**Kick-off: above-elbow myoelectric arm**

Clinics that fit people with an upper-arm stump want an affordable above-elbow myoelectric prosthetic arm: right side, medium adult size. Muscle signals drive the elbow and the grip. The wearer sets upper-arm turn and wrist turn with the other hand. We plan 500 a year.

**What it must do**
- Lift 1 kg in the hand, through at least 115° of elbow travel, in 5 s or less.
- Hold 30 N m at the elbow without current.
- Pinch with 90 N and keep the grip without current. Open to 70 mm and close within 1 s.
- Let a bystander prise a dead hand open with no more than 200 N.
- Turn 80° each way at the upper arm and 100° at the wrist. The upper arm must stay put when raised sideways with 1 kg in the hand; the wrist must resist 1.2 N m.

**What it must fit**
- The clinic laminates its socket over a round end, 62 mm across and 11 mm high.
- Short stumps leave 85 mm from the elbow axis to the topmost point.
- Our size chart fixes 310 mm from elbow axis to wrist.
- The forearm must pass a sleeve: 85 mm across at most.
- Two skin electrodes arrive on three-core leads and need 5 V.
- Supply is 7.2 V lithium, with motor power up to 13 W. The wearer changes the battery with one hand, without tools.

**Conditions**
Daily wear in rain and sweat, but not under water. Mass below 1.6 kg without socket. It must look finished where it shows.

**Money and means**
Factory cost should stay under €1,500. We are a small machining shop for orthopaedic parts. Tooling money for the whole product is €60,000, and two fitters assemble every arm, so servicing must not need a press at the clinic.

## Design

## What the elbow and fingertips ask

The thumb tip lies 397 mm from the elbow axis, so 1 kg there asks 9.81 × 0.397 = 3.9 N m. I estimate 1.9 N m for the level forearm and gloved hand. The elbow must therefore lift 5.8 N m. The 30 N m holding load equals about 75 N at the hand.

The tips part by about 120 mm per radian, so 90 N asks 10.8 N m at the finger pivot, plus about 0.6 N m of friction.

## Decisions

**1. The elbow drive sits above the joint.** In the forearm, a drive of about 0.4 kg centred 60 mm out would add 0.24 N m to every lift and use up the motor's margin. I put it in a dome on the upper arm. Two side straps carry the forearm. The price is height: the topmost point is 75.8 mm above the axis.

**2. A worm is both reduction and brake.** A 13 W planetary gear motor drives a 12:72 spur pair, then a single-start worm and a 32-tooth wheel.
- Lift: 0.09 N m × 6 × 32 × 0.345 estimated efficiency = 6.0 N m.
- Speed: 1190 rpm / 192 = 37°/s free, and about 31°/s loaded.
- Holding: the lead angle is 4.1°, which holds down to a friction of 0.07. Two starts would give 8.1° and need 0.13, too much to expect of greased bronze.
- Thrust: 30 N m / 16 mm = 1.9 kN, against the thrust bearings' 5 kN.

The worm is case-hardened, ground and polished 16MnCr5. The throated aluminium-bronze wheel is bought. The 6061 case is milled from a block, with the worm bore, its bush seat and the motor seat cut in one set-up.

**3. A sliding hexagon joins hub, straps and covers.** Pressed pins would need a press at the clinic. A ground 42CrMo4 hexagon, 9.78 mm across flats, pulls out by hand once one cover screw is removed. Each half carries 15 N m, about 90 MPa in torsion.

**4. Metal carries the load at the elbow; the shell carries the hand.** The straps are laser-cut 7075, 3 mm thick. Their 11 mm necks see 15,000 / 60.5 = 250 MPa, or some 350 with the notch at their fillets, against a yield of about 500. Two turned 7075 cross bars, bonded into a milled 6061 spine, take the load on. The wrist insert is screwed into the ABS shell, so the shell takes the hand's load. It seats on two bulkheads that start 90 and 183 mm from the elbow and bear up to about 250 N when 75 N presses on the hand. Two rear screws keep it from sliding and turning.

**5. The grip locks with rollers.** A worm here, at the same ratio and 0.4 efficiency, would leave about 5 N m of the 11.4 N m needed. I use three spur stages: 15:50, 12:42 and 12:44.
- At 2.3 A the 7 W gear motor gives about 0.315 N m × 42.8 × 0.86 = 11.6 N m.
- A two-way roller lock after the first stage holds the grip. Claws on its wheel free the rollers when the motor runs.
- A tolerance ring after the lock slips at 4.5 N m ± 20 %, so 110 to 165 N at the tips prises the hand open.

The motor stands across the palm, its tail under a round cap. One crossed link moves the thumb against the two fingers.

**6. Hand-set joints are friction stacks.** Each has a hollow M12 × 1 spigot, a keyed bronze washer, a disc spring and a self-locking nut. The upper-arm turn adds a cork disc: 830 N × (0.3 × 22.5 mm + 0.15 × 9.8 mm) = 6.8 N m, trimmed to 7 N m on a gauge. The wrist has 480 N and is set to 1.5 to 2 N m. Hardened dowels in arc grooves stop the turns at 90° and 120°, which protects the leads.

**7. Tooling money goes where people look.** Shell, elbow housing and battery lid are moulded in ABS. Whether the arm looks finished is to be judged on a first sample. Nine hidden plastic designs are sintered in PA12. Moulding them at a likely €4,000 a tool would take €36,000 of the €60,000.

**8. Leads coil round the elbow axis.** Leads across the crook would be pinched. Electrode leads cross on the near side, motor and limit-switch leads on the far side. Each side coils in a printed drum, passes through its strap in a guide, and is tied to a cross bar before the plugs. The grip motor's pair runs through the wrist spigot.

**9. Two Hall switches end the elbow's travel.** The wearer steers by sight, so I fit no encoder. A magnet in the hub's steel lug trips a switch near 5° and near 135°. The lug meets milled stop faces 2° beyond each end.

**10. The battery clips into a closed cup.** Two 1 Ah cells sit in a pack with ramped hooks. A lip of 1.6 mm at the wrist end takes a fingernail, and a rib allows one way in. The lid squeezes a foam gasket from 1.5 to 1 mm.

## Making it

- **Turned:** 6061 ring, pivot covers, case cover, motor cap, sleeves and wrist insert; 7075 base plate, cross bars and worm plug; bronze bushes; brass stop pillar. The ring, base plate, insert and pivot covers are then milled.
- **Milled:** 7075 palm plates, gear cover, bearing plate, finger carrier, fingers and thumb; 6061 spine and elbow case. The 7075 hand base is turned, then milled.
- **Hobbed:** the spur gears. The grip gears and finger sector are case-hardened 16MnCr5.
- **Hardened and ground:** 100Cr6 lock cam and lock ring; stainless 420 pivot pins. The elbow hub is turned, milled, broached and ground from 42CrMo4 that is bought quenched and tempered.
- **Laser-cut:** straps, thumb link, bronze washers, cork disc and foam gasket.
- **Moulded soft parts:** silicone glove, EPDM edging, NBR tip caps, foam fillers for the ring and little fingers.
- **Bought:** gear motors, worm wheel, bearings, tolerance ring, disc springs, cells, switches, connectors and fasteners.

## Putting it together

1. Press key, wheel and bearings on the hub. Fit it in the case, screw in the worm, and take out its end play with the plug. Add the motor and spur pair.
2. Add base plate, friction stack, coiled leads and housing.
3. Bring on the forearm frame, add the near strap, and slide in the hexagon shaft.
4. Slide on the shell with its edging and switches.
5. Build the hand on its far palm plate and close it with the near one. Add the wrist stack and screw the insert into the shell.
6. Push in the plugs, fit tray, gasket and battery, test, and pull on the glove.

For elbow service, take out battery, gasket, tray, plugs and the two shell screws, slide off the shell with the hand, and cut the cable ties. Then remove the far cover screw and pull the shaft.

## Verdict against the brief

| Target | Verdict |
|---|---|
| Lift 1 kg | To be tested: 6.0 N m against 5.8, a 3 % margin |
| 115° in 5 s | Travel met, 130°; time to be tested, about 4.2 s |
| Hold 30 N m | To be tested: the straps stay below yield; the weak places are the module 1 bronze teeth under 1.9 kN and the ABS shell that carries the hand, whose stresses have to be worked out first |
| Pinch 90 N, kept without current | To be tested: 11.6 N m against 11.4 |
| Open 70 mm, close in 1 s | Opening met, about 77 mm inside the glove; closing to be tested, about 0.85 s |
| Prise open below 200 N | To be tested; 165 N with the strongest ring |
| Hand-set turns | Met: 90° and 120°; 7 N m against 5.8, and at least 1.5 N m, both set by gauge; loss of friction with wear to be tested |
| 62 × 11 mm socket end; 310 mm forearm | Met |
| 85 mm height and width | Met: 75.8 mm high; 76.7 mm wide and about 80 mm corner to corner |
| 7.2 V, 13 W, 5 V electrodes | Met at rated load, with one joint running at a time; brief peaks of 3 A draw about 22 W, and a full squeeze 17 W. Open: the buyer must say whether 13 W bounds these too; if so, both drives need new gear motors, since the elbow too starts a full lift on more than 13 W |
| Battery by one hand | To be tested; about 20 N at the lip |
| Rain and sweat | To be tested; gasket and glove cover battery and hand, but the shell is open at the elbow, so the control board needs a coating, which isn't in the model yet |
| Below 1.6 kg | To be weighed; estimates run from 1.3 to 1.45 kg |
| No press at the clinic | Met for opening the elbow; worm wheel and bearings are pressed on their hub, and the hand's bushes and rings in their seats, so each set is exchanged whole |
| €1,500 and €60,000 | Not costed; printed hidden parts, laser-cut straps and stock motors serve them. Parts, tools and the two fitters' hours at 500 a year are still to be added up |

Trade-offs, of which I accept only the last as it stands; the model still lacks the elbow's slipping coupling:
- The elbow has no overload clutch: in a fall it yields only when something breaks, and without current nobody can push it open to free trapped fingers. Before release its keyed worm wheel needs a coupling that slips above 30 N m, but before teeth, straps or shell give way; if it scatters by 20 % like the grip's ring, it can hold up to 30 / 0.8 × 1.2 = 45 N m, so all three must be tested to that. This need is missed: a ring like the grip's, 20 mm across and as long as the wheel with its boss, would slip at about 4.5 × (20 / 17.5)² × 15.7 / 3.5 = 26 N m, against a nominal 30 / 0.8 = 37.5 N m. The coupling's kind, and its room in the case, have to be worked out.
- A hand that stays clenched can hurt whoever it holds, so the rollers' wedge angle is 10°. At 9° and a friction of 0.15, freeing the roller lock would take 1.3 N m, which is all the motor gives at 3 A, and it would rely on the claws' blow. At 10° the rollers come free with 1.3 × (0.15 / tan 5° − 1) / (0.15 / tan 4.5° − 1) = 1.0 N m. Before release the lock must be tried oiled, since too wide a wedge lets the grip slip and this one needs a friction of tan 5° = 0.09, or 0.12 where it is 0.1 mm too wide, and dry, where at 0.2 it can still jam, so the lock must be oiled at every service. Oiled friction can fall to 0.1, so ring, cam and rollers need a closer tolerance than that 0.1 mm; and dry, freeing takes about 1.8 N m, so the lock needs a lubricant that lasts between services.
- The tolerance ring can slip from 3.6 N m, so at the open-hand stop it relies on the controller, which stops the motor at 1.5 A, or 2.2 N m at the ring. Should that fail, 3 A gives about 4.3 N m, so opening needs a current limit of its own in the circuit, which acts after the first 50 ms, when 3 A free the lock.
- The glove's wrist must stretch by a third to pass the palm.

design.py (build123d, millimetres) builds the pieces and their assembly, and ends with product, the parts list, where each made piece names the folder of its shop programs. Its other words: bodies: what moves as one, the first standing still; joins: how the copies of a body hold; joints: a tree, each at 0 in the pose drawn; stops: copies that meet at the end of a range; loops: pins that close a linkage; couples: gears, screws, belts and cables; cables: drawn only; order: each copy with the way it comes from, and how far; show: about six seconds of the product at work; stands: false if it is held, hung or bolted down; mounted: what a wall, door or bench holds; beside: lies by the product; yearly: how many are made in a year; spec: the ratings, loads, sizes and flows of such a product; drives: what moves each axis; tools: tool points with their payload. Part 1 of 4:

FILE: design.py
"""Above-elbow myoelectric arm: powered elbow and grip, hand-set upper-arm turn and wrist."""

import functools
import math

from build123d import *


# ---------------------------------------------------------------- axes
AXIS_HEIGHT = 38.3
ELBOW_AHEAD = 4  # elbow axis in front of the forearm's axis
FOREARM_LENGTH = 310  # elbow axis to wrist face
WRIST_GAP = 1
FLEXION = 121
FLEXION_RANGE = (5, 135)
TURN_RANGE = 90  # each way
WRIST_RANGE = 120  # each way
GRIP_RANGE = 41

# ---------------------------------------------------------------- threads and fits
PITCH = {2: 0.4, 2.5: 0.45, 3: 0.5}
CLEARANCE = {2: 2.2, 2.5: 2.7, 3: 3.2}
SINK = 2.24  # head of an ISO 10642 screw, in diameters
PRESS, RUN = 0.03, 0.04  # on and off the shaft
EDGE = 0.3  # lead-in and edge break
TAP_ROOM, REAM_STOCK, REAM_ROOM = 3, 0.2, 0.8  # pitches of hole under a tap; stock and depth left for a reamer
DOWEL, SMALL_DOWEL, DOWEL_HOLE, SMALL_DOWEL_HOLE = 3, 2.5, 2.98, 2.48  # reamed under size where a dowel is pressed in
END_THREAD, SHORT_THREAD = 8, 6.2  # tapped depths for M3
GLUE_GAP, PRINT_PLAY = 0.05, 0.2
BEARING_6802 = (15, 24, 5, 17.9)  # bore, outside, width, inner ring; pressed on their journals, they slide into H7 seats
SPIGOT, SPIGOT_PITCH, SPIGOT_THREAD = 12, 1, 10  # M12 x 1 at upper-arm turn and wrist
THRUST_WASHER, WASHER_TAB, KEYWAY = (27, 12.3, 1), 3, (3.2, 11.5)  # the tab makes washer, spring and nut turn with the spigot; keyway: width, length
DISC_SPRING = (25, 12.2, 0.7, 1.2)  # at the wrist: outside, bore, thickness, fitted height; DIN 2093 C, 1.6 high when free: presses with 480 N
TURN_SPRING = (25, 12.2, 0.9, 1.1)  # at the upper-arm turn; DIN 2093 B, 1.6 high when free: presses with 830 N
FRICTION_NUT, NUT_SLOT = (21, 7.6), (3, 1.3)  # GUK M12 x 1: outside, height; width and depth of a slot
STOP_PLAY = 0.2  # of a stop pin in its groove
MOTOR_FLAT = 0.5  # depth of the flat on the shafts of both gear motors
SQUARE, SQUARE_CORNER = 4, 0.6  # drive square on worm, lock shaft and pinion shaft

# ---------------------------------------------------------------- forearm shell (x from the elbow, y to the front)
SHELL_WALL = 2.2
SHELL_ROWS = [  # x, half width, front, back, fullness of the front
    (-10, 37.5, 37.0, 36.2, 4.6), (10, 37.2, 36.2, 36.0, 4.4), (30, 36.9, 35.3, 35.8, 3.9), (50, 36.5, 34.2, 35.6, 3.3),
    (70, 36.0, 33.0, 35.3, 2.85), (90, 35.3, 31.7, 35.0, 2.55), (110, 34.2, 30.7, 34.1, 2.4), (130, 32.8, 29.8, 32.7, 2.3),
    (150, 31.1, 28.8, 31.1, 2.2), (170, 29.3, 27.8, 29.3, 2.1), (190, 27.3, 26.6, 27.3, 2), (210, 25.2, 25.1, 25.2, 2),
    (230, 24.3, 24.3, 24.3, 2), (250, 24.0, 24.0, 24.0, 2), (270, 23.8, 23.8, 23.8, 2), (290, 23.6, 23.6, 23.6, 2),
    (310, 23.4, 23.4, 23.4, 2), (330, 23.2, 23.2, 23.2, 2)]
RIM_BACK, RIM_NOTCH = 1, 19  # the rim's rear edge, and its radius round the pivot covers
RIM_FRONT = [(19.2, 20.5, 1.5), (52, 24, 60), (78, 30.5, 8), (80, 60, 0)]  # cut-out for the upper arm: x, y, corner radius
EDGING_WIDTH, EDGING_CAP, EDGING_OUT, EDGING_IN = 7.5, 1.2, 1.0, 1.0
REAR_SCREWS = (114, 151)
LAND_START, LAND_PROUD, LAND_TILT = 104, 0.7, 4.4  # flat inside the back, on which the spine lies
WRIST_SCREW_X, WRIST_SCREW_TURN = 301.5, 20
SHELL_END = 307.5  # the wrist insert's collar follows
BUTTONS = {  # x, side, seat height, nut height, barrel, head, head height, cap, travel, thread length, depth, tab length, nut
    "power": (203, 1, 26.2, 20, 16, 18, 2, 12, 2.5, 15, 26, 7, 18),
    "changeover": (232, -1, 24.8, 19.6, 12, 14, 1.5, 9, 1.5, 12, 18, 5, 14)}  # on the far side
SADDLE = (1.7, 2.5)  # round a switch nut: wall, depth

# ---------------------------------------------------------------- battery (z = 0 on the collar, and in the pack under the lid)
BATTERY_AT, BATTERY_TILT = (140.5, 28.5), 2.6
LID, LID_LIP = (86, 38.4, 1.6, 3), 1.6  # length, width, thickness, corner; at the wrist end it stands over the collar, for a finger nail
COLLAR = (LID[0] - LID_LIP, LID[1])
WINDOW, COLLAR_DRAFT = (82, 35.8), 3.5
GASKET, GASKET_FITTED = (3, 1.5), 1  # closed-cell foam: width and free thickness; thickness under the lid
TRAY, TRAY_FLOOR = (80.4, 34.4, 20.7), 2.2
PACK, PACK_WALL, PACK_PLAY = (76, 30.6, 19), 1.1, 0.3
DRAFT = 0.6
TONGUE, TONGUE_SLIT = (26, 1.7, 13), 0.6  # length, depth of its tip and its root
HOOK, HOOK_DEPTH, HOOK_RAMPS = (4.5, 0.8, 0.7), 3.2, (25, 55)  # length, reach, land; the tray's wall takes 0.5 of it; angles of lead-in and holding face
KEY_RIB = (8, 2, 1, 17.4)  # at the pack's wrist end: y, width, height, length
CELL, CELL_X = (52, 25, 8), -9.8
CONTACT_BOARD, CONTACT_BOARD_X = (18, 24, 1), 27
CELL_PADS = [(-5.5, y) for y in (9, 3, -3, -9)]  # on the contact board, from minus to plus
CONTACTS, CONTACT_PIN, CONTACT_SEAT, CONTACT_WAY = [(32, y) for y in (-6, 0, 6)], 2.5, 2.6, 3.6  # plus, thermistor, minus
STANDOFFS, STANDOFF_LENGTH = [(-20, 0), (20, 0)], 20
CONTROL_BOARD = (72, 34, 1.6)
SOCKET_PITCH, SOCKET = 2.5, (4.9, 5.75, 7)  # JST XH: length beyond the pins, width, height
SOCKETS = {  # on the control board, no two of a size: ways, x, y, turn
    "grip": (2, 31.5, -6, 90), "battery": (3, 9, 12.5, 0), "switches": (4, 23, 12.5, 0), "electrodes": (6, -23, 12.5, 0), "elbow": (8, -31.5, -3.5, 90)}
BOARD_LEVEL = -TRAY[2] - STANDOFF_LENGTH - CONTROL_BOARD[2]

# ---------------------------------------------------------------- forearm frame
COVER_D, COVER_HEIGHT = 36, 5.5
STRAP_IN, STRAP_T, STRAP_WIDTH = 28, 3, 11
CROSS_BARS, CROSS_BAR_D, CROSS_BAR_COLLAR = [(48, -7), (72, -5)], 10, (11.5, 3)
SPINE_T, SPINE_HEAD, SPINE_PAD = 10, 7.5, (7, 3)
SPINE_KNEE = (60, 20)  # x and radius of the bend from which its back slopes to the land
SPINE_FOOT, SPINE_TOE = (-8, 52), 1.2  # where it lies on the land, from the first shell screw; how far its nose stands off
SPINE_SHELF, SPINE_NOSE = (87.5, 97.5, -10), (180.3, 186, -14.5)  # flats for the bulkheads: from x, to x, y
REAR_BULKHEAD, REAR_HORNS, REAR_HOLES = (90, 7), (52, 8, 16), (-17, 15, 12)  # x, thickness; gap, corner and top of its horns; y, z and size of two holes
FRONT_BULKHEAD, FRONT_OPENING, FRONT_SCREW_Y = (183, 6), 32, -20.3
BULKHEAD_WALL, BULKHEAD_BOSS, BULKHEAD_PLAY = 5, 3, 0.1  # under the screw; round the spine's nose; in the shell
HEX, HEX_PLAY, MASTER_FLAT = 9.8, 0.02, 0.3  # elbow shaft, across flats: ground from bar of 10, it slides into hub and straps; one flat lies deeper, and clocks them
HEX_TURN, COVER_SLOT = -30, (9.85, 1.5)  # of shaft, hub and pivot covers, from the forearm's axis; width and depth of the slot that keys a cover on the shaft
COVER_RECESS, COVER_NOTCH = (15, 32.8, 2.3), 11  # under a pivot cover, for the leads: inside, outside, depth; width of their way out
GUIDE, GUIDE_ANGLES, GUIDE_WALL = (8.6, 15.5, 24), (-160, -75), 0.8  # the leads' ramp through a side strap: radii, and z of its foot; from mouth to end
BUNDLE, TIE, TIE_HEAD, TIE_Z = 3.6, (2.5, 1), (3.6, 5, 4.7), 19  # each side's leads are tied to the far cross bar

# ---------------------------------------------------------------- upper arm (y up the arm, x to the front, z along the elbow axis)
DOME_R, HOUSING_TOP, HOUSING_WALL = 32.2, 60, 2.2
FLAT_Z, FLAT_R = 27.5, 19  # recess for the side straps
HOUSING_SCREW_Y, HOUSING_SCREW_DEEP, HOUSING_HOLE = 51, 0.8, 32  # the heads lie deep in their countersinks; a side strap covers each hole
DRUM, DRUM_FLOOR, DRUM_TONGUE = (17.6, 32.4, 35.2, 6), 0.8, (31, 2.6)  # in which the leads are coiled: bore, inside, outside, height; tongue: length, thickness
LEAD_LANE, LEAD_CLAMPS, LEAD_SLOT = 13.3, [(3.8, 1.6), (5.3, 1.1)], (2.5, 20)  # from the middle; width and height for two electrode leads, and for four thin ones; open from y to y
DRUM_SCREWS, DRUM_THREAD = [(-7, 27.5), (7, 27.5)], 4.2
RING_D, RING_HEIGHT, RING_FLOOR, RING_RECESS = 62, 11, 3, 30
CORK = (58, 32, 1)
BASE_D, BASE_T, BASE_CHANNEL, BASE_SPIGOT = 60.6, 12, 7.2, 15
LEAD_WAY, LEAD_GROOVE, LEAD_TURN, LEAD_BUSH = 6, 2.4, 25, (4.6, 9, 12)  # bore of both spigots; depth and angle of the groove that leads past the motor; bush: bore, flange, length
TURN_STOP, TURN_STOP_D, TURN_STOP_HOLE, TURN_STOP_DEPTH, RING_GROOVE_DEPTH = (0, 21.5), 4, 3.98, 6.5, 3

# ---------------------------------------------------------------- elbow drive
WORM_MODULE, WORM_PITCH_D, WORM_LENGTH = 1, 14, 15
WHEEL_TEETH, WHEEL_FACE, WHEEL_BORE, WORM_BACKLASH = 32, 10, 17, 0.08
WHEEL_BOSS, WHEEL_CROWN = (25, 5.7), 4  # diameter and length: it reaches to the near bearing; the gaps curve round so much more than the worm's radius
WHEEL_KEY = (5, 12, 3, 2.3)  # DIN 6885 B: width and height, length, depth in the elbow hub and in the wheel
WORM_LEAD = math.pi * WORM_MODULE
LEAD_ANGLE = math.degrees(math.atan(WORM_MODULE / WORM_PITCH_D))  # 4.1 degrees: it holds the load without current, down to a friction of 0.07
WORM_Y = (WORM_MODULE * WHEEL_TEETH + WORM_PITCH_D) / 2
ELBOW_PINION, WORM_GEAR = (0.5, 12, 0.3), (0.5, 72, -0.3)  # module, teeth, shift
ELBOW_FACE, BACKLASH = 3, 0.04
MOTOR_Y = WORM_Y + ELBOW_PINION[0] * (ELBOW_PINION[1] + WORM_GEAR[1]) / 2
ELBOW_MOTOR = (22, 13, 22, 30, 10, 7.6, 17, 4, 2, 3)  # head and motor (diameter, length), boss, shaft length, bolt circle, screws, thread, shaft
CASE_R, CASE_HALF, CASE_FRONT, CASE_WALL, CASE_SLANT = 22.5, 17.5, 20, 4, (33, 40)  # the back steps in between these heights, to let the leads by
CASE_TOP = HOUSING_TOP - BASE_T + BASE_CHANNEL
CRADLE = 22.4
WHEEL_POCKET, POCKET_FLOOR, WHEEL_SEAT, SHAFT_WAY = 35.2, 11, 16, 20
COVER_FLANGE, COVER_SCREW_R, CASE_STEP = (46, 2.5), 20, 24
CASE_SCREWS = [(x, z) for x in (-14, 14) for z in (-14.4, 14.4)]
CASE_WINDOW = (0, 40, 20, 12)  # x, y, length, height
WORM_NECK, WORM_SHOULDER, WORM_BORE = 10.5, 9, 16.2
THRUST_BEARING, WORM_BUSH = (8, 16, 5, 3.5), (6, 8, 6)  # F8-16M: bore, outside, height, and that of shaft washer and balls; bore, outside, length
PLUG_D, PLUG_PITCH, PLUG_THREAD, PLUG_HOLES = 18, 1, 4, (13, 2, 2)  # M18 x 1; holes for a pin spanner: apart, size, depth
GEAR_X = CASE_FRONT + 0.3
HUB_COLLAR, HEX_GRIP, HEX_PILOT, HEX_CORNERS = 20, 20, 8.8, 11.6
LUG_ANGLE, LUG_FLANK, LUG_NOSE, LUG_FILLET = 23, 14.6, (17.1, 13), 2.6  # the hub's stop lug: angle to each side, radius at which its flanks end; radius and angle of its nose
LUG_ROOM = (35, 25)  # half round, and all round: the lug meets the case's flat stop faces 2 degrees past each end of the range
LUG_TURN = -sum(FLEXION_RANGE) / 2 - HEX_TURN  # on the hub
MAGNET, MAGNET_R, HALL, HALL_R = (3, 2), 14.8, (4, 6.5), 15.1
HALL_REACH = 6.5  # degrees: the magnet, sunk in the steel lug with its south pole out, trips a sensor so far before it lies over it
HALL_ANGLES = [LUG_TURN + HEX_TURN + flexion - 90 + side * HALL_REACH for flexion, side in zip(FLEXION_RANGE, (-1, 1))]
HALL_GROOVE, HALL_WAYS = (3, 2), (135, -100)  # for a sensor's lead: width, depth; the ways that they go
SLEEVE_D, SLEEVE_COLLAR = 14, (17, 1.5)

# ---------------------------------------------------------------- wrist (z along the forearm, 0 at the wrist face)
INSERT_D, INSERT_LENGTH, INSERT_RECESS, INSERT_WEB, INSERT_BACK = 42.3, 16, (35, 4), 9, 30
WRIST_BUSH = (15, 22, 1)  # body, flange, flange thickness
WRIST_FLANGE, WRIST_SPIGOT = (34, 4), 21
WRIST_STOP, WRIST_STOP_DEPTH, WRIST_GROOVE_DEPTH = (0, 13.2), 5.3, 2

# ---------------------------------------------------------------- hand (x from the hand's base, y to the thumb)
PALM_HALF, PLATE_T = 10, 3
HAND_BASE, BASE_SCREWS = (7.5, 39), [(4, -16), (4, 16)]
MOTOR_RELIEF, WIRE_GROOVE = (17.5, 3.5), (6.5, 0.5)  # width and floor
MOTOR_AT, FINGER_PIVOT, THUMB_PIVOT = (14, 0), (47.5, -18.5), (40.5, 16)
CAP_D, CAP_HEIGHT, CAP_SPIGOT, CAP_BORE = 26, 13, 25, 23  # spigot, and a bore that clears the motor's bare tags
GRIP_MOTOR = (20, 16, 19, 18.5, 8, 10.1, 15, 3, 2, 4)
GRIP_PINION, LOCK_WHEEL, LOCK_FACE = (0.5, 15, 0.3), (0.5, 50, -0.3), 2.5
LOCK_PINION, MAIN_WHEEL, MAIN_FACE = (0.6, 12, 0.3), (0.6, 42, -0.3), 4
MOTOR_REACH, PINION_NECK = 16.8, 7  # from the motor to the pinion shaft; that shaft between its bushes
SHAFT_PINION, SECTOR = (0.8, 12, 0.3), (0.8, 44, -0.3)
SECTOR_Z, SECTOR_RIM, SECTOR_SPAN = (-5, 0.5), (12, 8), (2, 7)  # its web; inner radius and width of the toothed rim; teeth on each side of the mesh, hand shut
PILLAR_AT, PILLAR_D, PILLAR_SPIGOT = (24.8, -16), 8.4, 4
BEARING_PLATE_SCREWS = [(36, -10), (33, -16.5)]
GEAR_COVER_SCREWS, GEAR_COVER_DOWELS = [(15.5, -14.2), (44.5, 4.8), (6, 8.5)], [(10, -9.5), (46.6, -1)]
GEAR_COVER_R, GEAR_COVER_T, MOTOR_BOSS, HEAD_RELIEF = 14.8, 5.5, (6.2, 4.2), (5.5, 1.6)  # boss: radius, fillet; relief for the thumb pivot's screw
WHEEL_ROOM, PINION_ROOM, GEAR_PLAY, CROWN_ROUND = 26.6, 10, 0.2, 5  # the glove lies on the crown
SHAFT_BUSH, TIP_BUSH = (5, 8, 4, 11, 1.5), (3, 5, 3)  # bore, outside, length, flange and its thickness; they take up to 700 N, too much for ball bearings of this size
BEARING_BOSS_R, BEARING_PLATE_T, BEARING_PILOT, BUSH_SEAT = 6.2, 5, 7, 2.8
LOCK_RACE, LOCK_RING_D, ROLLER = 18, 24, (3, 4)
ROLLER_ANGLE, WEDGE_ANGLE, CAM_SIZE, CAM_FLOAT = 30, 10, (10.6, 8), 0.05  # the cam floats on its square, and centres itself between the rollers
CLAW_FREE, CLAW_RELEASE = 4, 8  # degrees that a claw turns to its roller, and on to the cam: a wedge opens by 0.11, and one 0.1 too wide still locks, down to a friction of 0.12
SLIP_RING, SLIP_FLANGE = (17.5, 19, 3.5), 20.5  # tolerance ring in the main wheel: bore, outside, width; the hub's flange
LOCK_SPRING = (2, 0.25, 6.5)  # outside, wire, free length
PIVOT_D, PIVOT_SEAT, BUSH_D, HUB_R = 5, 1.5, 7, 6.5
SPACER_D, FINGER_SPACER_D = 9, 14
FINGER_CRANK, THUMB_CRANK = (10, 75), (11, 225)  # radius and angle of the link pins
LINK_T, LINK_EYE, LINK_PIN_HEAD, CLIP_GROOVE = 2.5, 3.2, (5, 1), (2.3, 0.7)
HEEL, HEEL_BOTTOM, KNUCKLE = (17.8, 228.5, 2.4), -1, (44, -24, 10.5)  # meets the pillar just past the open hand; the round back into which it blends
LUG_HALF, LUG_R, FINGER_SCREW, FINGER_DOWEL = 3.5, 4.3, 6.5, 18
FINGER_ROOT, FINGER_LEGS, FINGER_BEND = (53.5, -19), [(31, 30), (25, 57), (2.5, 82)], 9  # legs: length, angle
FINGER_WIDTH, FINGER_T, FINGER_ROUND = 11, 9, (5, 2)
THUMB_KNEE, THUMB_LEG, THUMB_T, THUMB_ROUND = (68.5, 39.8), (5.9, -8), 10, 3
TIP_D, TIP_LENGTH, STUB = 10.5, 20, (5.5, 15)
TIP_ROUND, TIP_BEVEL = 3, (13, 32, 1.5)  # on the inner side of the finger tips: start, angle, blend

# ---------------------------------------------------------------- glove (x toward the finger tips, z from the table)
GLOVE_AT, GLOVE_TURN, GLOVE_WALL = (207, -29.2), -28, 1.5
GLOVE_PALM = [  # x, y, z, half width, half height, roll
    (-20, -28.6, 51.4, 23.4, 23.3, 0), (-8, -21.9, 45.5, 22.8, 22.9, 0), (4, -15.1, 39.7, 22.2, 22.6, 0), (16, -10.1, 34.1, 21.8, 22.3, 0),
    (28, -6.9, 29, 21.7, 22.4, 0), (40, -4.2, 26.1, 22, 22.8, 2), (52, -2.8, 25.3, 24.5, 24.9, 4), (64, -2, 26, 29.6, 25.1, 6),
    (76, -0.5, 28.9, 34.3, 22, 8), (88, 0.5, 32.3, 35.5, 15.5, 9), (97, 1, 34, 31, 8, 9), (101, 2, 35, 24, 3.5, 9)]
CUFF = ((5, -15, 39.7), (1, -0.07, 0.34))  # middle of the opening, and the way in
GLOVE_DIGITS = [  # each: x, y, z, radius, from inside the palm to the middle of the tip
    [(66, 19, 25, 7.5), (85, 25.5, 34.5, 9.2), (104, 26.5, 37, 8.6), (124, 25.5, 32, 8), (140, 23.5, 21, 7), (153, 23.5, 6.3, 6.3)],
    [(66, 7, 29, 7.5), (85, 6.7, 37, 9), (103, 6, 39.5, 8.6), (122, 6.5, 35, 8.4), (139, 7.5, 22, 7.3), (153, 9, 6.5, 6.5)],
    [(65, -6, 28, 7.5), (83, -10, 34.5, 8.6), (100, -12, 35.5, 8), (119, -12, 30, 7.8), (134, -10, 19, 7.2), (147, -6.3, 6.4, 6.4)],
    [(58, -14, 20, 7), (77, -24, 25, 8.2), (94, -27.5, 26.5, 7.4), (110, -26.3, 22, 7), (124, -23, 15, 6.6), (135, -19.5, 6, 6)],
    [(48, 5, 19, 10), (61, 19, 15, 11.5), (76, 32, 12, 10), (91, 39, 10, 8.8), (104, 41, 8.8, 8.2), (115, 41, 7.4, 7.4)]]
FILLED_DIGITS, FILLER_SQUEEZE = (2, 3), 0.6  # the hand has no ring or little finger: foam is pushed tight into them
NAIL = (5, 4, 0.5, 22)  # half length, half width, height, roll
LEAD_PLUGS, LEAD_PLUG = [(-11, 204, 108), (1, 191, 98)], (16, 5, 2.4)  # x, y, turn: where the electrode plugs lie; they pass the spigot's bore once its slit bush is out

# ================================================================ drawing aids
UP, DOWN = (Align.CENTER, Align.CENTER, Align.MIN), (Align.CENTER, Align.CENTER, Align.MAX)


def polar(radius, angle, centre=(0, 0)):
    return centre[0] + radius * math.cos(math.radians(angle)), centre[1] + radius * math.sin(math.radians(angle))


def heading(a, b):
    return math.degrees(math.atan2(b[1] - a[1], b[0] - a[0]))


def at_z(points, z):
    return [(x, y, z) for x, y in points]


def under(points, z):
    """Places for holes and screws that enter from below."""
    return [Pos(x, y, z) * Rot(180, 0, 0) for x, y in points]


def bends(*corners):
    """The wheels (x, y, radius) that round the inner corners (x, y, radius) of a line; negative where it turns right."""
    wheels = []
    for a, b, c in zip(corners, corners[1:], corners[2:]):
        turn = (heading(b, c) - heading(a, b) + 180) % 360 - 180
        radius = math.copysign(b[2], turn)
        wheels.append((*polar(radius / math.cos(math.radians(turn / 2)), heading(a, b) + 90 + turn / 2, b), radius))
    return wheels


def belt(*wheels):
    """The face inside a belt led anticlockwise round wheels (x, y, radius): negative for a hollow, 0 for a corner."""
    pairs = list(zip(wheels, wheels[1:] + wheels[:1]))
    ways = [heading(a, b) - math.degrees(math.asin((b[2] - a[2]) / math.dist(a[:2], b[:2]))) for a, b in pairs]
    edges = []
    for (a, b), before, way in zip(pairs, ways[-1:] + ways, ways):
        if a[2]:
            turn = (way - before) % 360 if a[2] > 0 else -((before - way) % 360)
            edges.append(Edge.make_three_point_arc(*(polar(a[2], before + share * turn - 90, a) for share in (0, 0.5, 1))))
        edges.append(Edge.make_line(polar(a[2], way - 90, a), polar(b[2], way - 90, b)))
    return Face(Wire(edges))


def chamfered(points):
    """A lathe contour of (diameter, z) from corners (diameter, z, chamfer)."""
    contour = []
    for k, (d, z, *size) in enumerate(points):
        for other in (points[k - 1], points[(k + 1) % len(points)]) if size else ():
            share = size[0] / math.hypot((other[0] - d) / 2, other[1] - z)
            contour.append((d + share * (other[0] - d), z + share * (other[1] - z)))
        if not size:
            contour.append((d, z))
    return contour


def half_section(points):
    """The sketch of a turned piece, to revolve about Z."""
    return Face(Wire.make_polygon([(d / 2, 0, z) for d, z in chamfered(points)]))


def tube(outside, bore, length, start=0, edge=EDGE):
    return [(bore, start, edge), (outside, start, edge), (outside, start + length, edge), (bore, start + length, edge)]


def both_ends(half):
    """A lathe contour that is the same below z = 0 as above."""
    return [(d, -z, *edge) for d, z, *edge in reversed(half)] + half


def groove(floor, start, width):
    return half_section([(floor, start), (floor + 6, start), (floor + 6, start + width), (floor, start + width)])


def stop_slot(pin, d, half_angle):
    """The groove in which a stop pin swings so far to each side."""
    radius, middle = math.hypot(*pin), heading((0, 0), pin)
    with BuildSketch() as slot:
        SlotArc(Edge.make_three_point_arc(polar(radius, middle - half_angle), pin, polar(radius, middle + half_angle)), d + STOP_PLAY)
    return slot.sketch


def keyway():
    with BuildSketch() as way_in:
        with Locations((SPIGOT / 2, 0)):
            Circle(KEYWAY[0] / 2)
    return way_in.sketch


def blind(d, depth, pilot, deeper):
    """A hole down from z = 0, over its pilot hole and the drill's point."""
    floor = -depth - deeper
    return Solid.revolve(half_section([(0, 0.5), (d, 0.5), (d, -depth), (pilot, -depth), (pilot, floor), (0, floor - 0.3 * pilot)]), 360, Axis.Z)


def tapped(d, depth):
    return blind(d, depth, d - PITCH[d], TAP_ROOM * PITCH[d])


def reamed(d, depth):
    return blind(d, depth, round(d - REAM_STOCK, 1), REAM_ROOM)


def sunk(d, depth, deep=0):
    """The hole for a countersunk screw whose head lies so deep under z = 0."""
    head, shank = SINK * d + 2 * deep, CLEARANCE[d]
    return Solid.revolve(half_section([(0, 0.5), (head + 1, 0.5), (shank, (shank - head) / 2), (shank, -depth), (0, -depth)]), 360, Axis.Z)


def tip_d(gear):
    module, teeth, shift = gear
    return module * (teeth + 2 + 2 * shift)


def centres(a, b):
    return a[0] * (a[1] + b[1]) / 2


def half_tooth(gear, r, backlash=BACKLASH):
    """Half the angle that an involute tooth of 20 degrees takes up at a radius."""
    module, teeth, shift = gear
    pressure = math.radians(20)
    roll = math.acos(min(module * teeth / 2 * math.cos(pressure) / r, 1))
    return math.degrees((math.pi / 2 + 2 * shift * math.tan(pressure) - backlash / module) / teeth + math.tan(pressure) - pressure - math.tan(roll) + roll)


def gear_face(gear):
    """Involute teeth, the first on +X."""
    module, teeth, _ = gear
    base, tip = module * teeth / 2 * math.cos(math.radians(20)), tip_d(gear) / 2
    root, half = tip - 2.25 * module, functools.partial(half_tooth, gear)
    foot = max(base, root)
    flank = [foot, (foot + tip) / 2, tip]
    edges = []
    for k in range(teeth):
        mid, step = 360 * k / teeth, 360 / teeth
        for side in (-1, 1):
            edges.append(Edge.make_three_point_arc(*(polar(r, mid + side * half(r)) for r in flank)))
            if foot > root:
                edges.append(Edge.make_line(polar(root, mid + side * half(foot)), polar(foot, mid + side * half(foot))))
        edges.append(Edge.make_three_point_arc(*(polar(tip, mid + side * half(tip)) for side in (-1, 0, 1))))
        edges.append(Edge.make_three_point_arc(polar(root, mid + half(foot)), polar(root, mid + step / 2), polar(root, mid + step - half(foot))))
    face = Face(Wire(edges))
    return face if face.normal_at().Z > 0 else -face


def meshed(gear, turn, toward, other):
    """How far the other gear is turned, so that its gaps take this gear's teeth."""
    return toward + 180 + 180 / other[1] - (turn - toward) * gear[1] / other[1]


def d_section(d, play=0):
    with BuildSketch() as bore:
        Circle((d + play) / 2)
        with Locations((d - MOTOR_FLAT + play / 2, 0)):
            Rectangle(d, d, mode=Mode.SUBTRACT)
    return bore.sketch


def hex_section(play=0):
    """The elbow shaft's, with the master flat toward +Y."""
    with BuildSketch() as hexagon:
        RegularPolygon((HEX - play) / 2, 6, major_radius=False)
        with Locations((0, (HEX - play) / 2 - MASTER_FLAT)):
            Rectangle(2 * HEX, HEX, align=(Align.CENTER, Align.MIN), mode=Mode.SUBTRACT)
    return hexagon.sketch


def turned(points):
    with BuildPart() as piece:
        revolve(half_section(points), Axis.Z)
    return piece.part


def third_centre(a, b, from_a, from_b):
    """Where a shaft lies that meshes with those at a and b, left of the line between them."""
    apart = math.dist(a, b)
    return polar(from_a, heading(a, b) + math.degrees(math.acos((from_a**2 + apart**2 - from_b**2) / (2 * from_a * apart))), a)


def around_square():
    with BuildSketch() as waste:
        Rectangle(3 * SQUARE, 3 * SQUARE)
        Rectangle(SQUARE - 0.02, SQUARE - 0.02, mode=Mode.SUBTRACT)
    return waste.sketch


def drafted(length, width, corner, depth, draft, floor_radius=0):
    """A rounded box that hangs from z = 0 and narrows by the draft."""
    less = depth * math.tan(math.radians(draft))
    with BuildPart() as box:
        with BuildSketch():
            RectangleRounded(length, width, corner)
        with BuildSketch(Plane.XY.offset(-depth)):
            RectangleRounded(length - 2 * less, width - 2 * less, corner - less)
        loft(ruled=True)
        if floor_radius:
            fillet(box.edges().group_by(Axis.Z)[0], floor_radius)
    return box.part


# ================================================================ forearm shell
def shell_size(x, column):
    a, b = next((a, b) for a, b in zip(SHELL_ROWS, SHELL_ROWS[1:]) if b[0] >= x)
    return a[column] + (b[column] - a[column]) * (x - a[0]) / (b[0] - a[0])


@functools.cache
def forearm_body(grow=0.0):
    """The forearm's smooth outside, or a skin that lies so far off it."""
    sections, count = [], 32
    for x, half, front, back, fullness in SHELL_ROWS:
        points = []
        for k in range(count):
            y, z = polar(1, 225 + 360 * k / count)
            depth, power = (front, fullness) if y > 0 else (back, 2)
            radius = (abs(y / (depth + grow)) ** power + abs(z / (half + grow)) ** power) ** (-1 / power)
            points.append(Vector(x, radius * y, radius * z))
        sections.append(Wire([Edge.make_spline(points, periodic=True, parameters=list(range(count + 1)))]))
    return Solid.make_loft(sections)


def behind_rim(inset, end=SHELL_END, reach=60):
    """All that lies more than inset behind the edging's free edge, up to x = end."""
    notch = RIM_NOTCH + inset
    (x0, y0, r0), (x1, y1, r1), (x2, y2, r2), (x3, _, _) = RIM_FRONT
    with BuildPart() as zone:
        with BuildSketch():
            front = [(x3 + inset, reach, 0), (x2 + 0.9 * inset, y2 - 0.8 * inset, r2 + inset), (x1, y1 - inset, r1), (x0 + inset, y0 - 0.9 * inset, r0), (notch - 0.1, ELBOW_AHEAD, 0)]
            add(belt((RIM_BACK + inset, -reach, 0), (end, -reach, 0), (end, reach, 0), front[0], *bends(*front), front[-1], (RIM_BACK + inset, ELBOW_AHEAD - 5, 0)))
            with Locations((0, ELBOW_AHEAD)):
                Circle(notch, mode=Mode.SUBTRACT)
        extrude(amount=reach, both=True)
    return zone.part


BATTERY = Pos(*BATTERY_AT) * Rot(0, 0, -BATTERY_TILT) * Rot(-90, 0, 0)
LAND = Pos(REAR_SCREWS[0], SHELL_WALL + LAND_PROUD - shell_size(REAR_SCREWS[0], 3)) * Rot(0, 0, LAND_TILT) * Rot(90, 0, 0)
REAR_SEATS = [LAND * Pos(x - REAR_SCREWS[0], 0, 0) for x in REAR_SCREWS]
REAR_HEADS = [seat * Pos(0, 0, SHELL_WALL + LAND_PROUD) * Rot(0, 0, 90) for seat in REAR_SEATS]
WRIST_HEADS = [Pos(WRIST_SCREW_X, 0, 0) * Rot(WRIST_SCREW_TURN + 90 * k, 0, 0) * Pos(0, 0, shell_size(WRIST_SCREW_X, 1)) for k in range(4)]
BUTTON_SEATS = {name: Pos(x, 0, side * seat) * Rot(0 if side > 0 else 180, 0, 0) for name, (x, side, seat, *_) in BUTTONS.items()}


@functools.cache
def shell_room(play=0.0):
    with BuildPart() as room:
        add(forearm_body(-SHELL_WALL - play))
        with Locations(LAND * Pos(LAND_START - REAR_SCREWS[0], 0, -play)):
            Box(120, 30, 10, align=(Align.MIN, Align.CENTER, Align.MIN), mode=Mode.SUBTRACT)
    return room.part


@functools.cache
def shell_outside():
    """The shell as a solid, with battery collar and button seats, less their openings."""
    with BuildPart() as outside:
        add(forearm_body())
        with Locations(BATTERY):
            add(drafted(*COLLAR, LID[3], 12, -COLLAR_DRAFT))
        with Locations(BATTERY * Pos(LID_LIP / 2, 0, 3)):
            add(drafted(LID[0] + 1.2, LID[1] + 1.2, LID[3], 3, COLLAR_DRAFT), mode=Mode.SUBTRACT)
        with Locations(BATTERY):
            add(drafted(*WINDOW, 2.5, 14, COLLAR_DRAFT), mode=Mode.SUBTRACT)
        for name, seat in BUTTON_SEATS.items():
            barrel, head = BUTTONS[name][4:6]
            with Locations(seat):
                Cone(head / 2 + 0.8, head / 2 + 0.4, 4, align=DOWN)
                Cone(head / 2 + 0.2, head / 2 + 0.5, 3, align=UP, mode=Mode.SUBTRACT)
                Cone(barrel / 2 + 0.05, barrel / 2 + 0.15, 8, align=DOWN, mode=Mode.SUBTRACT)
    return outside.part


def make_forearm_shell():
    with BuildPart() as shell:
        add(shell_outside())
        add(behind_rim(EDGING_CAP), mode=Mode.INTERSECT)
        add(shell_room(), mode=Mode.SUBTRACT)
        with Locations(*REAR_HEADS, *WRIST_HEADS):
            add(sunk(3, 5), mode=Mode.SUBTRACT)
    return shell.part


def make_edging():
    with BuildPart() as wall:
        add(forearm_body(GLUE_GAP))
        add(behind_rim(EDGING_CAP - GLUE_GAP, end=120), mode=Mode.INTERSECT)
        add(forearm_body(-SHELL_WALL - GLUE_GAP), mode=Mode.SUBTRACT)
    with BuildPart() as edging:
        add(forearm_body(EDGING_OUT))
        add(behind_rim(0, end=100), mode=Mode.INTERSECT)
        add(behind_rim(EDGING_WIDTH, end=110, reach=70), mode=Mode.SUBTRACT)
        add(forearm_body(-SHELL_WALL - EDGING_IN), mode=Mode.SUBTRACT)
        add(wall.part, mode=Mode.SUBTRACT)
    return edging.part


def make_saddle(name):
    """Glued inside the shell: a flat seat for a switch's nut, which it keeps from turning while the switch is screwed in from outside."""
    _, _, seat, height, barrel, *_, across = BUTTONS[name]
    nut_face = Plane(BUTTON_SEATS[name]).offset(height - seat)
    with BuildPart() as saddle:
        with BuildSketch(nut_face.offset(-SADDLE[1])):
            RegularPolygon(across / 2 + SADDLE[0], 6, major_radius=False)
            Circle(barrel / 2 + PRINT_PLAY, mode=Mode.SUBTRACT)
        extrude(amount=seat - height + SADDLE[1])
        with BuildSketch(nut_face):
            RegularPolygon(across / 2 + PRINT_PLAY, 6, major_radius=False)
        extrude(amount=-SADDLE[1], mode=Mode.SUBTRACT)
        add(forearm_body(-SHELL_WALL - GLUE_GAP), mode=Mode.INTERSECT)
    return saddle.part


def make_power_saddle():
    return make_saddle("power")


def make_changeover_saddle():
    return make_saddle("changeover")


# ================================================================ upper arm
ALONG_ARM = Rot(-90, 0, 0)  # turns a piece's z up the arm
HOUSING_HEADS = [Pos(0, HOUSING_SCREW_Y, 0) * Rot(0, 45 + 90 * k, 0) * Pos(0, 0, DOME_R + HOUSING_SCREW_Y * math.tan(math.radians(DRAFT))) for k in range(4)]


def housing_body(wall=0.0, top=HOUSING_TOP):
    radius = DOME_R - wall
    with BuildPart() as body:
        with BuildSketch():
            with BuildLine():
                dome = CenterArc((0, 0), radius, -90, 90 - DRAFT)
                Polyline(dome @ 1, (radius + top * math.tan(math.radians(DRAFT)), top), (0, top), dome @ 0)
            make_face()
        revolve(axis=Axis.Y)
        with Locations(*[Rot(0, turn, 0) * Pos(0, 0, FLAT_Z - wall) * Rot(DRAFT, 0, 0) for turn in (0, 180)]):
            Cylinder(FLAT_R + wall, 10, align=UP, mode=Mode.SUBTRACT)
    return body.part


def make_elbow_housing():
    with BuildPart() as housing:
        add(housing_body())
        add(housing_body(HOUSING_WALL, HOUSING_TOP + 1), mode=Mode.SUBTRACT)
        Cylinder(HOUSING_HOLE / 2, 2 * DOME_R, mode=Mode.SUBTRACT)
        with Locations(*HOUSING_HEADS):
            add(sunk(2.5, 4, HOUSING_SCREW_DEEP), mode=Mode.SUBTRACT)
    return housing.part


RING = [(SPIGOT + 0.1, 0, EDGE), (RING_D, 0, 0.8), (RING_D, RING_HEIGHT, 0.8), (RING_RECESS, RING_HEIGHT, 0.5), (RING_RECESS, RING_FLOOR), (SPIGOT + 0.1, RING_FLOOR, EDGE)]


def make_lamination_ring():
    """Knurled; the socket is laminated over its rim."""
    with BuildPart() as ring:
        revolve(half_section(RING), Axis.Z)
        extrude(stop_slot(TURN_STOP, TURN_STOP_D, TURN_RANGE), RING_GROOVE_DEPTH, dir=(0, 0, 1), mode=Mode.SUBTRACT)
    return ring.part


PIVOT_COVER = [(CLEARANCE[3], 0), (COVER_D, 0, 0.8), (COVER_D, COVER_HEIGHT, 0.7), (SINK * 3, COVER_HEIGHT), (CLEARANCE[3], COVER_HEIGHT - (SINK * 3 - CLEARANCE[3]) / 2)]


def cover_recess():
    """The leads' way under a pivot cover, and out toward +X."""
    inside, outside, _ = COVER_RECESS
    with BuildSketch() as recess:
        Circle(outside / 2)
        Rectangle(COVER_D, COVER_NOTCH, align=(Align.MIN, Align.CENTER))
        Circle(inside / 2, mode=Mode.SUBTRACT)
    return recess.sketch


def make_pivot_cover():
    with BuildPart() as cover:
        revolve(half_section(PIVOT_COVER), Axis.Z)
        extrude(cover_recess(), COVER_RECESS[2], mode=Mode.SUBTRACT)
        Box(COVER_RECESS[0] + 1, *COVER_SLOT, align=UP, mode=Mode.SUBTRACT)
    return cover.part


def guide_slot():
    (inside, outside, _), (mouth, end) = GUIDE, GUIDE_ANGLES
    with BuildSketch() as slot:
        Circle(outside + PRINT_PLAY / 2)
        Circle(inside - PRINT_PLAY / 2, mode=Mode.SUBTRACT)
        Polygon((0, 0), polar(COVER_D, mouth - 1.5), polar(COVER_D, end + 1.5), align=None, mode=Mode.INTERSECT)
        fillet(slot.vertices(), 0.5)
    return slot.sketch


def strap_outline():
    near, far = CROSS_BARS
    half, fillet_r = STRAP_WIDTH / 2, 2.6
    reach = math.sqrt((COVER_D / 2 + fillet_r + 0.01) ** 2 - (near[1] + half + fillet_r - ELBOW_AHEAD) ** 2)
    with BuildSketch() as outline:
        add(belt((0, ELBOW_AHEAD, COVER_D / 2), (15, near[1] - half - 8, -8), (*near, half), (*far, half), (reach, near[1] + half + fillet_r, -fillet_r)))
        with Locations((0, ELBOW_AHEAD)):
            add(guide_slot(), mode=Mode.SUBTRACT)
    return outline.sketch


def make_side_strap(side):
    """Carries the forearm from one end of the elbow shaft; its outer face is z = 0."""
    with BuildPart() as strap:
        extrude(strap_outline(), STRAP_T, dir=(0, 0, -side))
        with BuildSketch():
            with Locations((0, ELBOW_AHEAD)):
                add(hex_section(), rotation=HEX_TURN)
        extrude(amount=STRAP_T, both=True, mode=Mode.SUBTRACT)
        with Locations(*(at_z(CROSS_BARS, 0) if side > 0 else under(CROSS_BARS, 0))):
            add(sunk(3, STRAP_T), mode=Mode.SUBTRACT)
    return strap.part


def make_near_strap():
    return make_side_strap(1)


def make_far_strap():
    return make_side_strap(-1)


STRAP_OUT = STRAP_IN + STRAP_T


def ramp(share):
    """Angle and height of a lead guide's floor, so far from its mouth to its end."""
    (mouth, end), low = GUIDE_ANGLES, GUIDE[2] + GUIDE_WALL
    return mouth + share * (end - mouth), low + (STRAP_OUT - low) * (1 - math.cos(math.pi * share)) / 2


def make_near_lead_guide():
    """Takes the leads from their coil up through the strap; its lips lie under the pivot cover."""
    (inside, outside, foot), (mouth, end), top = GUIDE, GUIDE_ANGLES, STRAP_OUT + COVER_RECESS[2] - 0.1
    half, lip = (outside - inside) / 2, GUIDE_WALL - PRINT_PLAY / 2

    def across(angle, height=0):
        return Plane((*polar(inside + half, angle), height), x_dir=(*polar(1, angle), 0), z_dir=(*polar(1, angle - 90), 0))

    with BuildPart() as guide:
        with BuildSketch(across(mouth)):
            Polygon((0, foot), (half, foot), (half, STRAP_OUT), (half + lip, STRAP_OUT), (half + lip, top), (0, top), align=None)
            mirror(about=Plane.YZ)
        revolve(axis=Axis.Z, revolution_arc=end - mouth)
        for k in range(-1, 12):
            with BuildSketch(across(*ramp(k / 10))):
                Rectangle(2 * (half - GUIDE_WALL), top - foot, align=(Align.CENTER, Align.MIN))
        loft(mode=Mode.SUBTRACT)
    return guide.part


def make_far_lead_guide():
    with BuildPart() as guide:
        add(mirror(make_near_lead_guide(), about=Plane.XY, mode=Mode.PRIVATE))
    return guide.part


def make_lead_drum():
    """Keeps a coil of leads on each side of the gear case; its tongue squeezes them by 0.2 on their way in."""
    (bore, inside, outside, high), (length, thickness) = DRUM, DRUM_TONGUE
    with BuildPart() as drum:
        with BuildSketch() as tongue:
            Rectangle(outside, length, align=(Align.CENTER, Align.MIN))
            fillet(tongue.vertices().group_by(Axis.Y)[-1], 1)
        extrude(amount=thickness)
        Cylinder(outside / 2, high, align=UP)
        with Locations((0, 0, high)):
            CounterBoreHole(bore / 2, inside / 2, high - DRUM_FLOOR)
        with Locations(*DRUM_SCREWS):
            Hole(CLEARANCE[2] / 2 + 0.1)
        for side, (width, height) in zip((-1, 1), LEAD_CLAMPS):
            with Locations((side * LEAD_LANE, LEAD_SLOT[0])):
                for reach, room in ((length, height), (LEAD_SLOT[1] - LEAD_SLOT[0], thickness)):
                    Box(width, reach, room, align=(Align.CENTER, Align.MIN, Align.MIN), mode=Mode.SUBTRACT)
    return drum.part


def make_battery_lid():
    length, width, thickness, corner = LID
    with BuildPart() as lid:
        with BuildSketch():
            with Locations((LID_LIP / 2, 0)):
                RectangleRounded(length, width, corner)
        extrude(amount=thickness)
        fillet(lid.edges().group_by(Axis.Z)[-1], 0.6)
        with BuildSketch():  # spigot that the case is glued to
            RectangleRounded(PACK[0] - 2 * PACK_WALL - PRINT_PLAY, PACK[1] - 2 * PACK_WALL - PRINT_PLAY, 1.2)
            RectangleRounded(PACK[0] - 4 * PACK_WALL - PRINT_PLAY, PACK[1] - 4 * PACK_WALL - PRINT_PLAY, 0.4, mode=Mode.SUBTRACT)
        extrude(amount=-1.2)
    return lid.part


# ================================================================ hand: frame and digits
SHAFT_AT = third_centre(MOTOR_AT, FINGER_PIVOT, MOTOR_REACH, centres(SHAFT_PINION, SECTOR))
LOCK_AT = third_centre(MOTOR_AT, SHAFT_AT, centres(GRIP_PINION, LOCK_WHEEL), centres(LOCK_PINION, MAIN_WHEEL))
PIVOTS = [FINGER_PIVOT, THUMB_PIVOT]
PLATE_OUT = PALM_HALF + PLATE_T
GRIP_MOTOR_SCREWS = [polar(GRIP_MOTOR[6] / 2, 60 + 120 * k, MOTOR_AT) for k in range(GRIP_MOTOR[7])]
FINGER_PIN, THUMB_PIN = polar(*FINGER_CRANK, FINGER_PIVOT), polar(*THUMB_CRANK, THUMB_PIVOT)
FINGER_FIXINGS = [polar(along, FINGER_LEGS[0][1], FINGER_ROOT) for along in (FINGER_SCREW, FINGER_DOWEL)]


def palm_outline(web, back):
    return belt((2, -18.5, 2), (33, -40.5, -20), (*FINGER_PIVOT, 5.5), *web, (*THUMB_PIVOT, 5.8), back, (2, 18.5, 2))


def near_plate_outline():
    return palm_outline([(48, -5.5, -7), (37.8, 0.3, -2.6)], (31, 28, -9))


def far_plate_outline():
    return palm_outline([], (*LOCK_AT, GEAR_COVER_R))  # wider at the gear cover


def make_near_palm_plate():
    with BuildPart() as plate:
        extrude(near_plate_outline(), PLATE_T, dir=(0, 0, 1))
        for places, d in (([MOTOR_AT], CAP_SPIGOT), (BASE_SCREWS, CLEARANCE[3]), (PIVOTS, CLEARANCE[2.5]), (BEARING_PLATE_SCREWS, CLEARANCE[2])):
            with Locations(*places):
                Hole(d / 2)
        for places, d, depth in ((PIVOTS, PIVOT_D, PIVOT_SEAT), ([PILLAR_AT], PILLAR_SPIGOT, PIVOT_SEAT), ([SHAFT_AT], BEARING_PILOT, PIVOT_SEAT)):
            with Locations(*places):
                Hole(d / 2, depth)
    return plate.part


def make_far_palm_plate():
    with BuildPart() as plate:
        extrude(far_plate_outline(), PLATE_T, dir=(0, 0, 1))
        for places, d in (([MOTOR_AT], GRIP_MOTOR[4]), ([SHAFT_AT, LOCK_AT], SHAFT_BUSH[1]), (BASE_SCREWS, CLEARANCE[3]), (PIVOTS, CLEARANCE[2.5]), (GEAR_COVER_SCREWS, 2.5), (GEAR_COVER_DOWELS, SMALL_DOWEL_HOLE)):
            with Locations(*places):
                Hole(d / 2)
        with Locations(*at_z(PIVOTS, PLATE_T)):
            Hole(PIVOT_D / 2, PIVOT_SEAT)
        for places, d in ((GRIP_MOTOR_SCREWS, 2), ([PILLAR_AT], 2.5)):
            with Locations(*under(places, 0)):
                add(sunk(d, PLATE_T), mode=Mode.SUBTRACT)
    return plate.part


CAP_ROUND, CAP_TOP = 2.5, 1.2
MOTOR_CAP = [(0, CAP_HEIGHT - CAP_TOP), (CAP_BORE, CAP_HEIGHT - CAP_TOP), (CAP_BORE, -PLATE_T, EDGE), (CAP_SPIGOT + 2 * PRESS, -PLATE_T, EDGE), (CAP_SPIGOT + 2 * PRESS, 0), (CAP_D, 0), (CAP_D, CAP_HEIGHT), (0, CAP_HEIGHT)]


def make_motor_cap():
    with BuildPart() as cap:
        revolve(half_section(MOTOR_CAP), Axis.Z)
        fillet(cap.edges().group_by(Axis.Z)[-1], CAP_ROUND)
    return cap.part


def finger_line(before=4, beyond=0):
    """The corners of a finger's middle line, from behind its root to the shoulder for the tip cap."""
    corners = [FINGER_ROOT]
    for length, angle in FINGER_LEGS:
        corners.append(polar(length, angle, corners[-1]))
    return [polar(-before, FINGER_LEGS[0][1], corners[0]), *corners[1:-1], polar(beyond, FINGER_LEGS[-1][1], corners[-1])]


FINGER_TIP = Pos(*finger_line()[-1]) * Rot(0, 0, FINGER_LEGS[-1][1])
THUMB_TIP = Pos(*polar(*THUMB_LEG, THUMB_KNEE)) * Rot(0, 0, THUMB_LEG[1])
FINGER_HOLLOW, FINGER_DOWEL_DEPTH, SPOT_FACE = FINGER_SPACER_D + 1, 4.7, (6, 1.2)

def finger_blank(side):
    """A finger whose inner face is z = 0."""
    with BuildPart() as finger:
        with BuildLine() as line:
            FilletPolyline(*finger_line(), radius=FINGER_BEND)
        with BuildSketch(Plane(line.wire() @ 0, x_dir=(0, 0, side), z_dir=line.wire() % 0)) as section:
            Rectangle(FINGER_T, FINGER_WIDTH, align=(Align.MIN, Align.CENTER))
            fillet(section.vertices().group_by(Axis.X)[-1], FINGER_ROUND[0])
            fillet(section.vertices().group_by(Axis.X)[0], FINGER_ROUND[1])
        sweep(path=line.wire())
        with Locations(Pos(0, 0, side * FINGER_T / 2) * FINGER_TIP):
            Box(STUB[1], STUB[0], STUB[0], align=(Align.MIN, Align.CENTER, Align.CENTER))
        with Locations(FINGER_PIVOT):
            Hole(FINGER_HOLLOW / 2, FINGER_T + 1)
        with Locations(*(under(FINGER_FIXINGS[1:], 0) if side > 0 else FINGER_FIXINGS[1:])):
            add(reamed(DOWEL, FINGER_DOWEL_DEPTH), mode=Mode.SUBTRACT)
    return finger.part


def make_index_finger():
    with BuildPart() as finger:
        add(finger_blank(1))
        with Locations((*FINGER_FIXINGS[0], FINGER_T)):
            CounterBoreHole(CLEARANCE[3] / 2, SPOT_FACE[0] / 2, SPOT_FACE[1])
    return finger.part


def make_middle_finger():
    with BuildPart() as finger:
        add(finger_blank(-1))
        with Locations(FINGER_FIXINGS[0]):
            Hole(3 / 2)
    return finger.part


def thumb_outline():
    half = THUMB_T / 2
    inner, outer = (tuple((THUMB_TIP * Pos(0, side * half)).position)[:2] for side in (-1, 1))
    knee_in, knee_out = (polar(side * half / math.cos(math.radians(18)), THUMB_LEG[1] + 108, THUMB_KNEE) for side in (-1, 1))
    palm_side = [(46.5, 12, 0), (56, 27, 10), (*knee_in, 4), (*inner, 0)]
    back = [(*outer, 0), (*knee_out, 9), (44, 33.5, 20), (32, 25, 0)]
    return belt((*THUMB_PIN, 5), (*THUMB_PIVOT, HUB_R + 0.5), *bends(*palm_side), palm_side[-1], back[0], *bends(*back), (35.5, 23.5, 3.3), (27.5, 17.5, -4.5))


def make_thumb():
    with BuildPart() as thumb:
        with BuildSketch(Plane.XY.offset(-THUMB_T / 2)):
            add(thumb_outline())
        extrude(amount=THUMB_T)
        rims = thumb.edges().group_by(Axis.Z)
        fillet([edge for edge in rims[0] + rims[-1] if math.dist(tuple(edge.center())[:2], tuple(THUMB_TIP.position)[:2]) > 1], THUMB_ROUND)
        with Locations(THUMB_TIP):
            Box(STUB[1], STUB[0], STUB[0], align=(Align.MIN, Align.CENTER, Align.CENTER))
        with Locations(THUMB_PIVOT):
            Hole(BUSH_D / 2)
        with Locations((*THUMB_PIN, THUMB_T / 2)):
            CounterBoreHole(DOWEL / 2, SPOT_FACE[0] / 2, THUMB_T / 2 - LUG_HALF)
    return thumb.part


def tip_body(bevelled):
    start, angle, blend = TIP_BEVEL
    with BuildPart() as body:
        Cylinder(TIP_D / 2, TIP_LENGTH, align=UP)
        fillet(body.edges().group_by(Axis.Z)[-1], TIP_ROUND)
        if bevelled:
            bevel = Plane((0, TIP_D / 2, start), z_dir=(0, *polar(1, angle)))
            split(bisect_by=bevel, keep=Keep.BOTTOM)
            fillet(body.faces().filter_by(bevel).edges(), blend)
    return body.part


def tip_socket():
    return Solid.make_box(STUB[0] + 0.05, STUB[0] + 0.05, STUB[1] + 0.3, Plane((-STUB[0] / 2 - 0.025, -STUB[0] / 2 - 0.025, 0)))


def make_cap(bevelled):
    with BuildPart() as cap:
        add(tip_body(bevelled))
        add(tip_socket(), mode=Mode.SUBTRACT)
    return cap.part


def make_tip_cap():
    return make_cap(True)


def make_thumb_cap():
    return make_cap(False)


# ================================================================ glove
def oval(plane, wide, high):
    return Wire([Edge.make_spline([plane.from_local_coords((wide * x, high * y)) for x, y in (polar(1, 250 + 30 * k) for k in range(12))], periodic=True, parameters=list(range(13)))])


def square_to(middle, way):
    return Plane(middle, x_dir=Vector(0, 0, 1).cross(way), z_dir=way)


def glove_palm(wall):
    last = GLOVE_PALM[-1][0]
    return Solid.make_loft([oval(Plane((min(x, last - wall), y, z), x_dir=(0, *polar(1, roll)), z_dir=(1, 0, 0)), wide - wall, high - wall) for x, y, z, wide, high, roll in GLOVE_PALM])


def glove_digit(rows, wall):
    """A finger or the thumb, and the plane across its tip."""
    middles = [Vector(row[:3]) for row in rows]
    line = Edge.make_spline(middles)
    rings = [(middle, line.tangent_at(line.param_at_point(middle)), row[3] - wall) for middle, row in zip(middles, rows)]
    end, way, radius = rings[-1]
    rings.insert(-1, (end - way * 5, way, radius + 0.15))
    rings += [(end + way * along, way, across) for across, along in (polar(radius, angle) for angle in (25, 48, 66, 80))]
    return Solid.make_loft([oval(square_to(middle, toward), r, r) for middle, toward, r in rings]), square_to(end, way)


def nail(radius):
    with BuildPart() as plate:
        with BuildSketch(Plane.XZ):
            with Locations((0, -NAIL[0] / 2)):
                Ellipse(NAIL[1], NAIL[0])
        extrude(amount=-2 * radius)
        Cylinder(radius + NAIL[2], 4 * NAIL[0], mode=Mode.INTERSECT)
    return plate.part


@functools.cache
def glove_body(wall=0.0):
    with BuildPart() as hand:
        add(glove_palm(wall))
        for rows in GLOVE_DIGITS:
            digit, tip = glove_digit(rows, wall)
            add(digit)
            if not wall:
                add(tip * Rot(0, 0, NAIL[3]) * nail(rows[-1][3]))
    return hand.part


def make_glove():
    """Its wrist, 128 round inside, stretches by a third to pass the mechanism's 168; pulled on, it lies 15 % tight at most, on the rounded cap and crown."""
    with BuildPart() as glove:
        add(glove_body())
        split(bisect_by=Plane(CUFF[0], z_dir=CUFF[1]))
        add(glove_body(GLOVE_WALL), mode=Mode.SUBTRACT)
    return glove.part


def make_filler(digit):
    """Foam for a passive finger of the glove, from its knuckle on."""
    with BuildPart() as filler:
        add(glove_digit(GLOVE_DIGITS[digit], GLOVE_WALL - FILLER_SQUEEZE)[0])
        split(bisect_by=Plane.YZ.offset(GLOVE_DIGITS[digit][1][0]))
    return filler.part


def make_ring_finger_filler():
    return make_filler(FILLED_DIGITS[0])


def make_little_finger_filler():
    return make_filler(FILLED_DIGITS[1])


# ================================================================ upper-arm turntable
BASE = [(LEAD_WAY, 0, EDGE), (BASE_D, 0, 0.5), (BASE_D, BASE_T, EDGE), (SPIGOT, BASE_T), (SPIGOT, BASE_T + BASE_SPIGOT, 0.6), (LEAD_WAY, BASE_T + BASE_SPIGOT, 0.5)]
BASE_RIM_HOLES = [Rot(0, 0, 45 + 90 * k) * Pos(BASE_D / 2, 0, HOUSING_SCREW_Y - HOUSING_TOP + BASE_T) * Rot(0, 90, 0) for k in range(4)]
RIM_THREAD, CHANNEL_WIDTH = 4.6, 2 * CASE_HALF + 0.1


def lead_groove():
    with BuildSketch() as way_out:
        SlotCenterPoint(polar(-BASE_D / 2, LEAD_TURN), (0, 0), LEAD_WAY + 0.5)
    return way_out.sketch


def make_base_plate():
    with BuildPart() as base:
        revolve(half_section(BASE), Axis.Z)
        Box(2 * BASE_D, CHANNEL_WIDTH, BASE_CHANNEL, align=UP, mode=Mode.SUBTRACT)
        extrude(Pos(0, 0, BASE_CHANNEL) * lead_groove(), LEAD_GROOVE, mode=Mode.SUBTRACT)
        with Locations(*at_z(CASE_SCREWS, BASE_T)):
            add(sunk(2.5, BASE_T), mode=Mode.SUBTRACT)
        with Locations((*TURN_STOP, BASE_T)):
            add(reamed(TURN_STOP_HOLE, TURN_STOP_DEPTH), mode=Mode.SUBTRACT)
        extrude(Pos(0, 0, BASE_T + BASE_SPIGOT) * keyway(), KEYWAY[1], dir=(0, 0, -1), mode=Mode.SUBTRACT)
        with Locations(*BASE_RIM_HOLES):
            add(tapped(2.5, RIM_THREAD), mode=Mode.SUBTRACT)
    return base.part


def washer(outside, bore, thickness, holes=()):
    with BuildPart() as ring:
        with BuildSketch():
            Circle(outside / 2)
            for place, d in (((0, 0), bore), *holes):
                with Locations(place):
                    Circle(d / 2, mode=Mode.SUBTRACT)
        extrude(amount=thickness)
    return ring.part


def make_friction_disc():
    return washer(*CORK, holes=[(TURN_STOP, TURN_STOP_D + STOP_PLAY)])


def make_thrust_washer():
    outside, bore, thickness = THRUST_WASHER
    with BuildPart() as ring:
        with BuildSketch():
            Circle(outside / 2)
            Circle(bore / 2, mode=Mode.SUBTRACT)
            with Locations((SPIGOT / 2, 0)):
                Circle(WASHER_TAB / 2)
        extrude(amount=thickness)
    return ring.part


# ================================================================ elbow drive
COVER_SEAT = CASE_HALF - COVER_FLANGE[1]
COVER_SCREWS = [polar(COVER_SCREW_R, 45 + 90 * k) for k in range(4)]
HALLS, MAGNET_AT = [polar(HALL_R, angle) for angle in HALL_ANGLES], polar(MAGNET_R, LUG_TURN)
ACROSS = Rot(0, 90, 0)  # turns a piece's z to the front
WORM_AXIS, MOTOR_AXIS = Pos(0, WORM_Y, 0) * ACROSS, Pos(0, MOTOR_Y, 0) * ACROSS
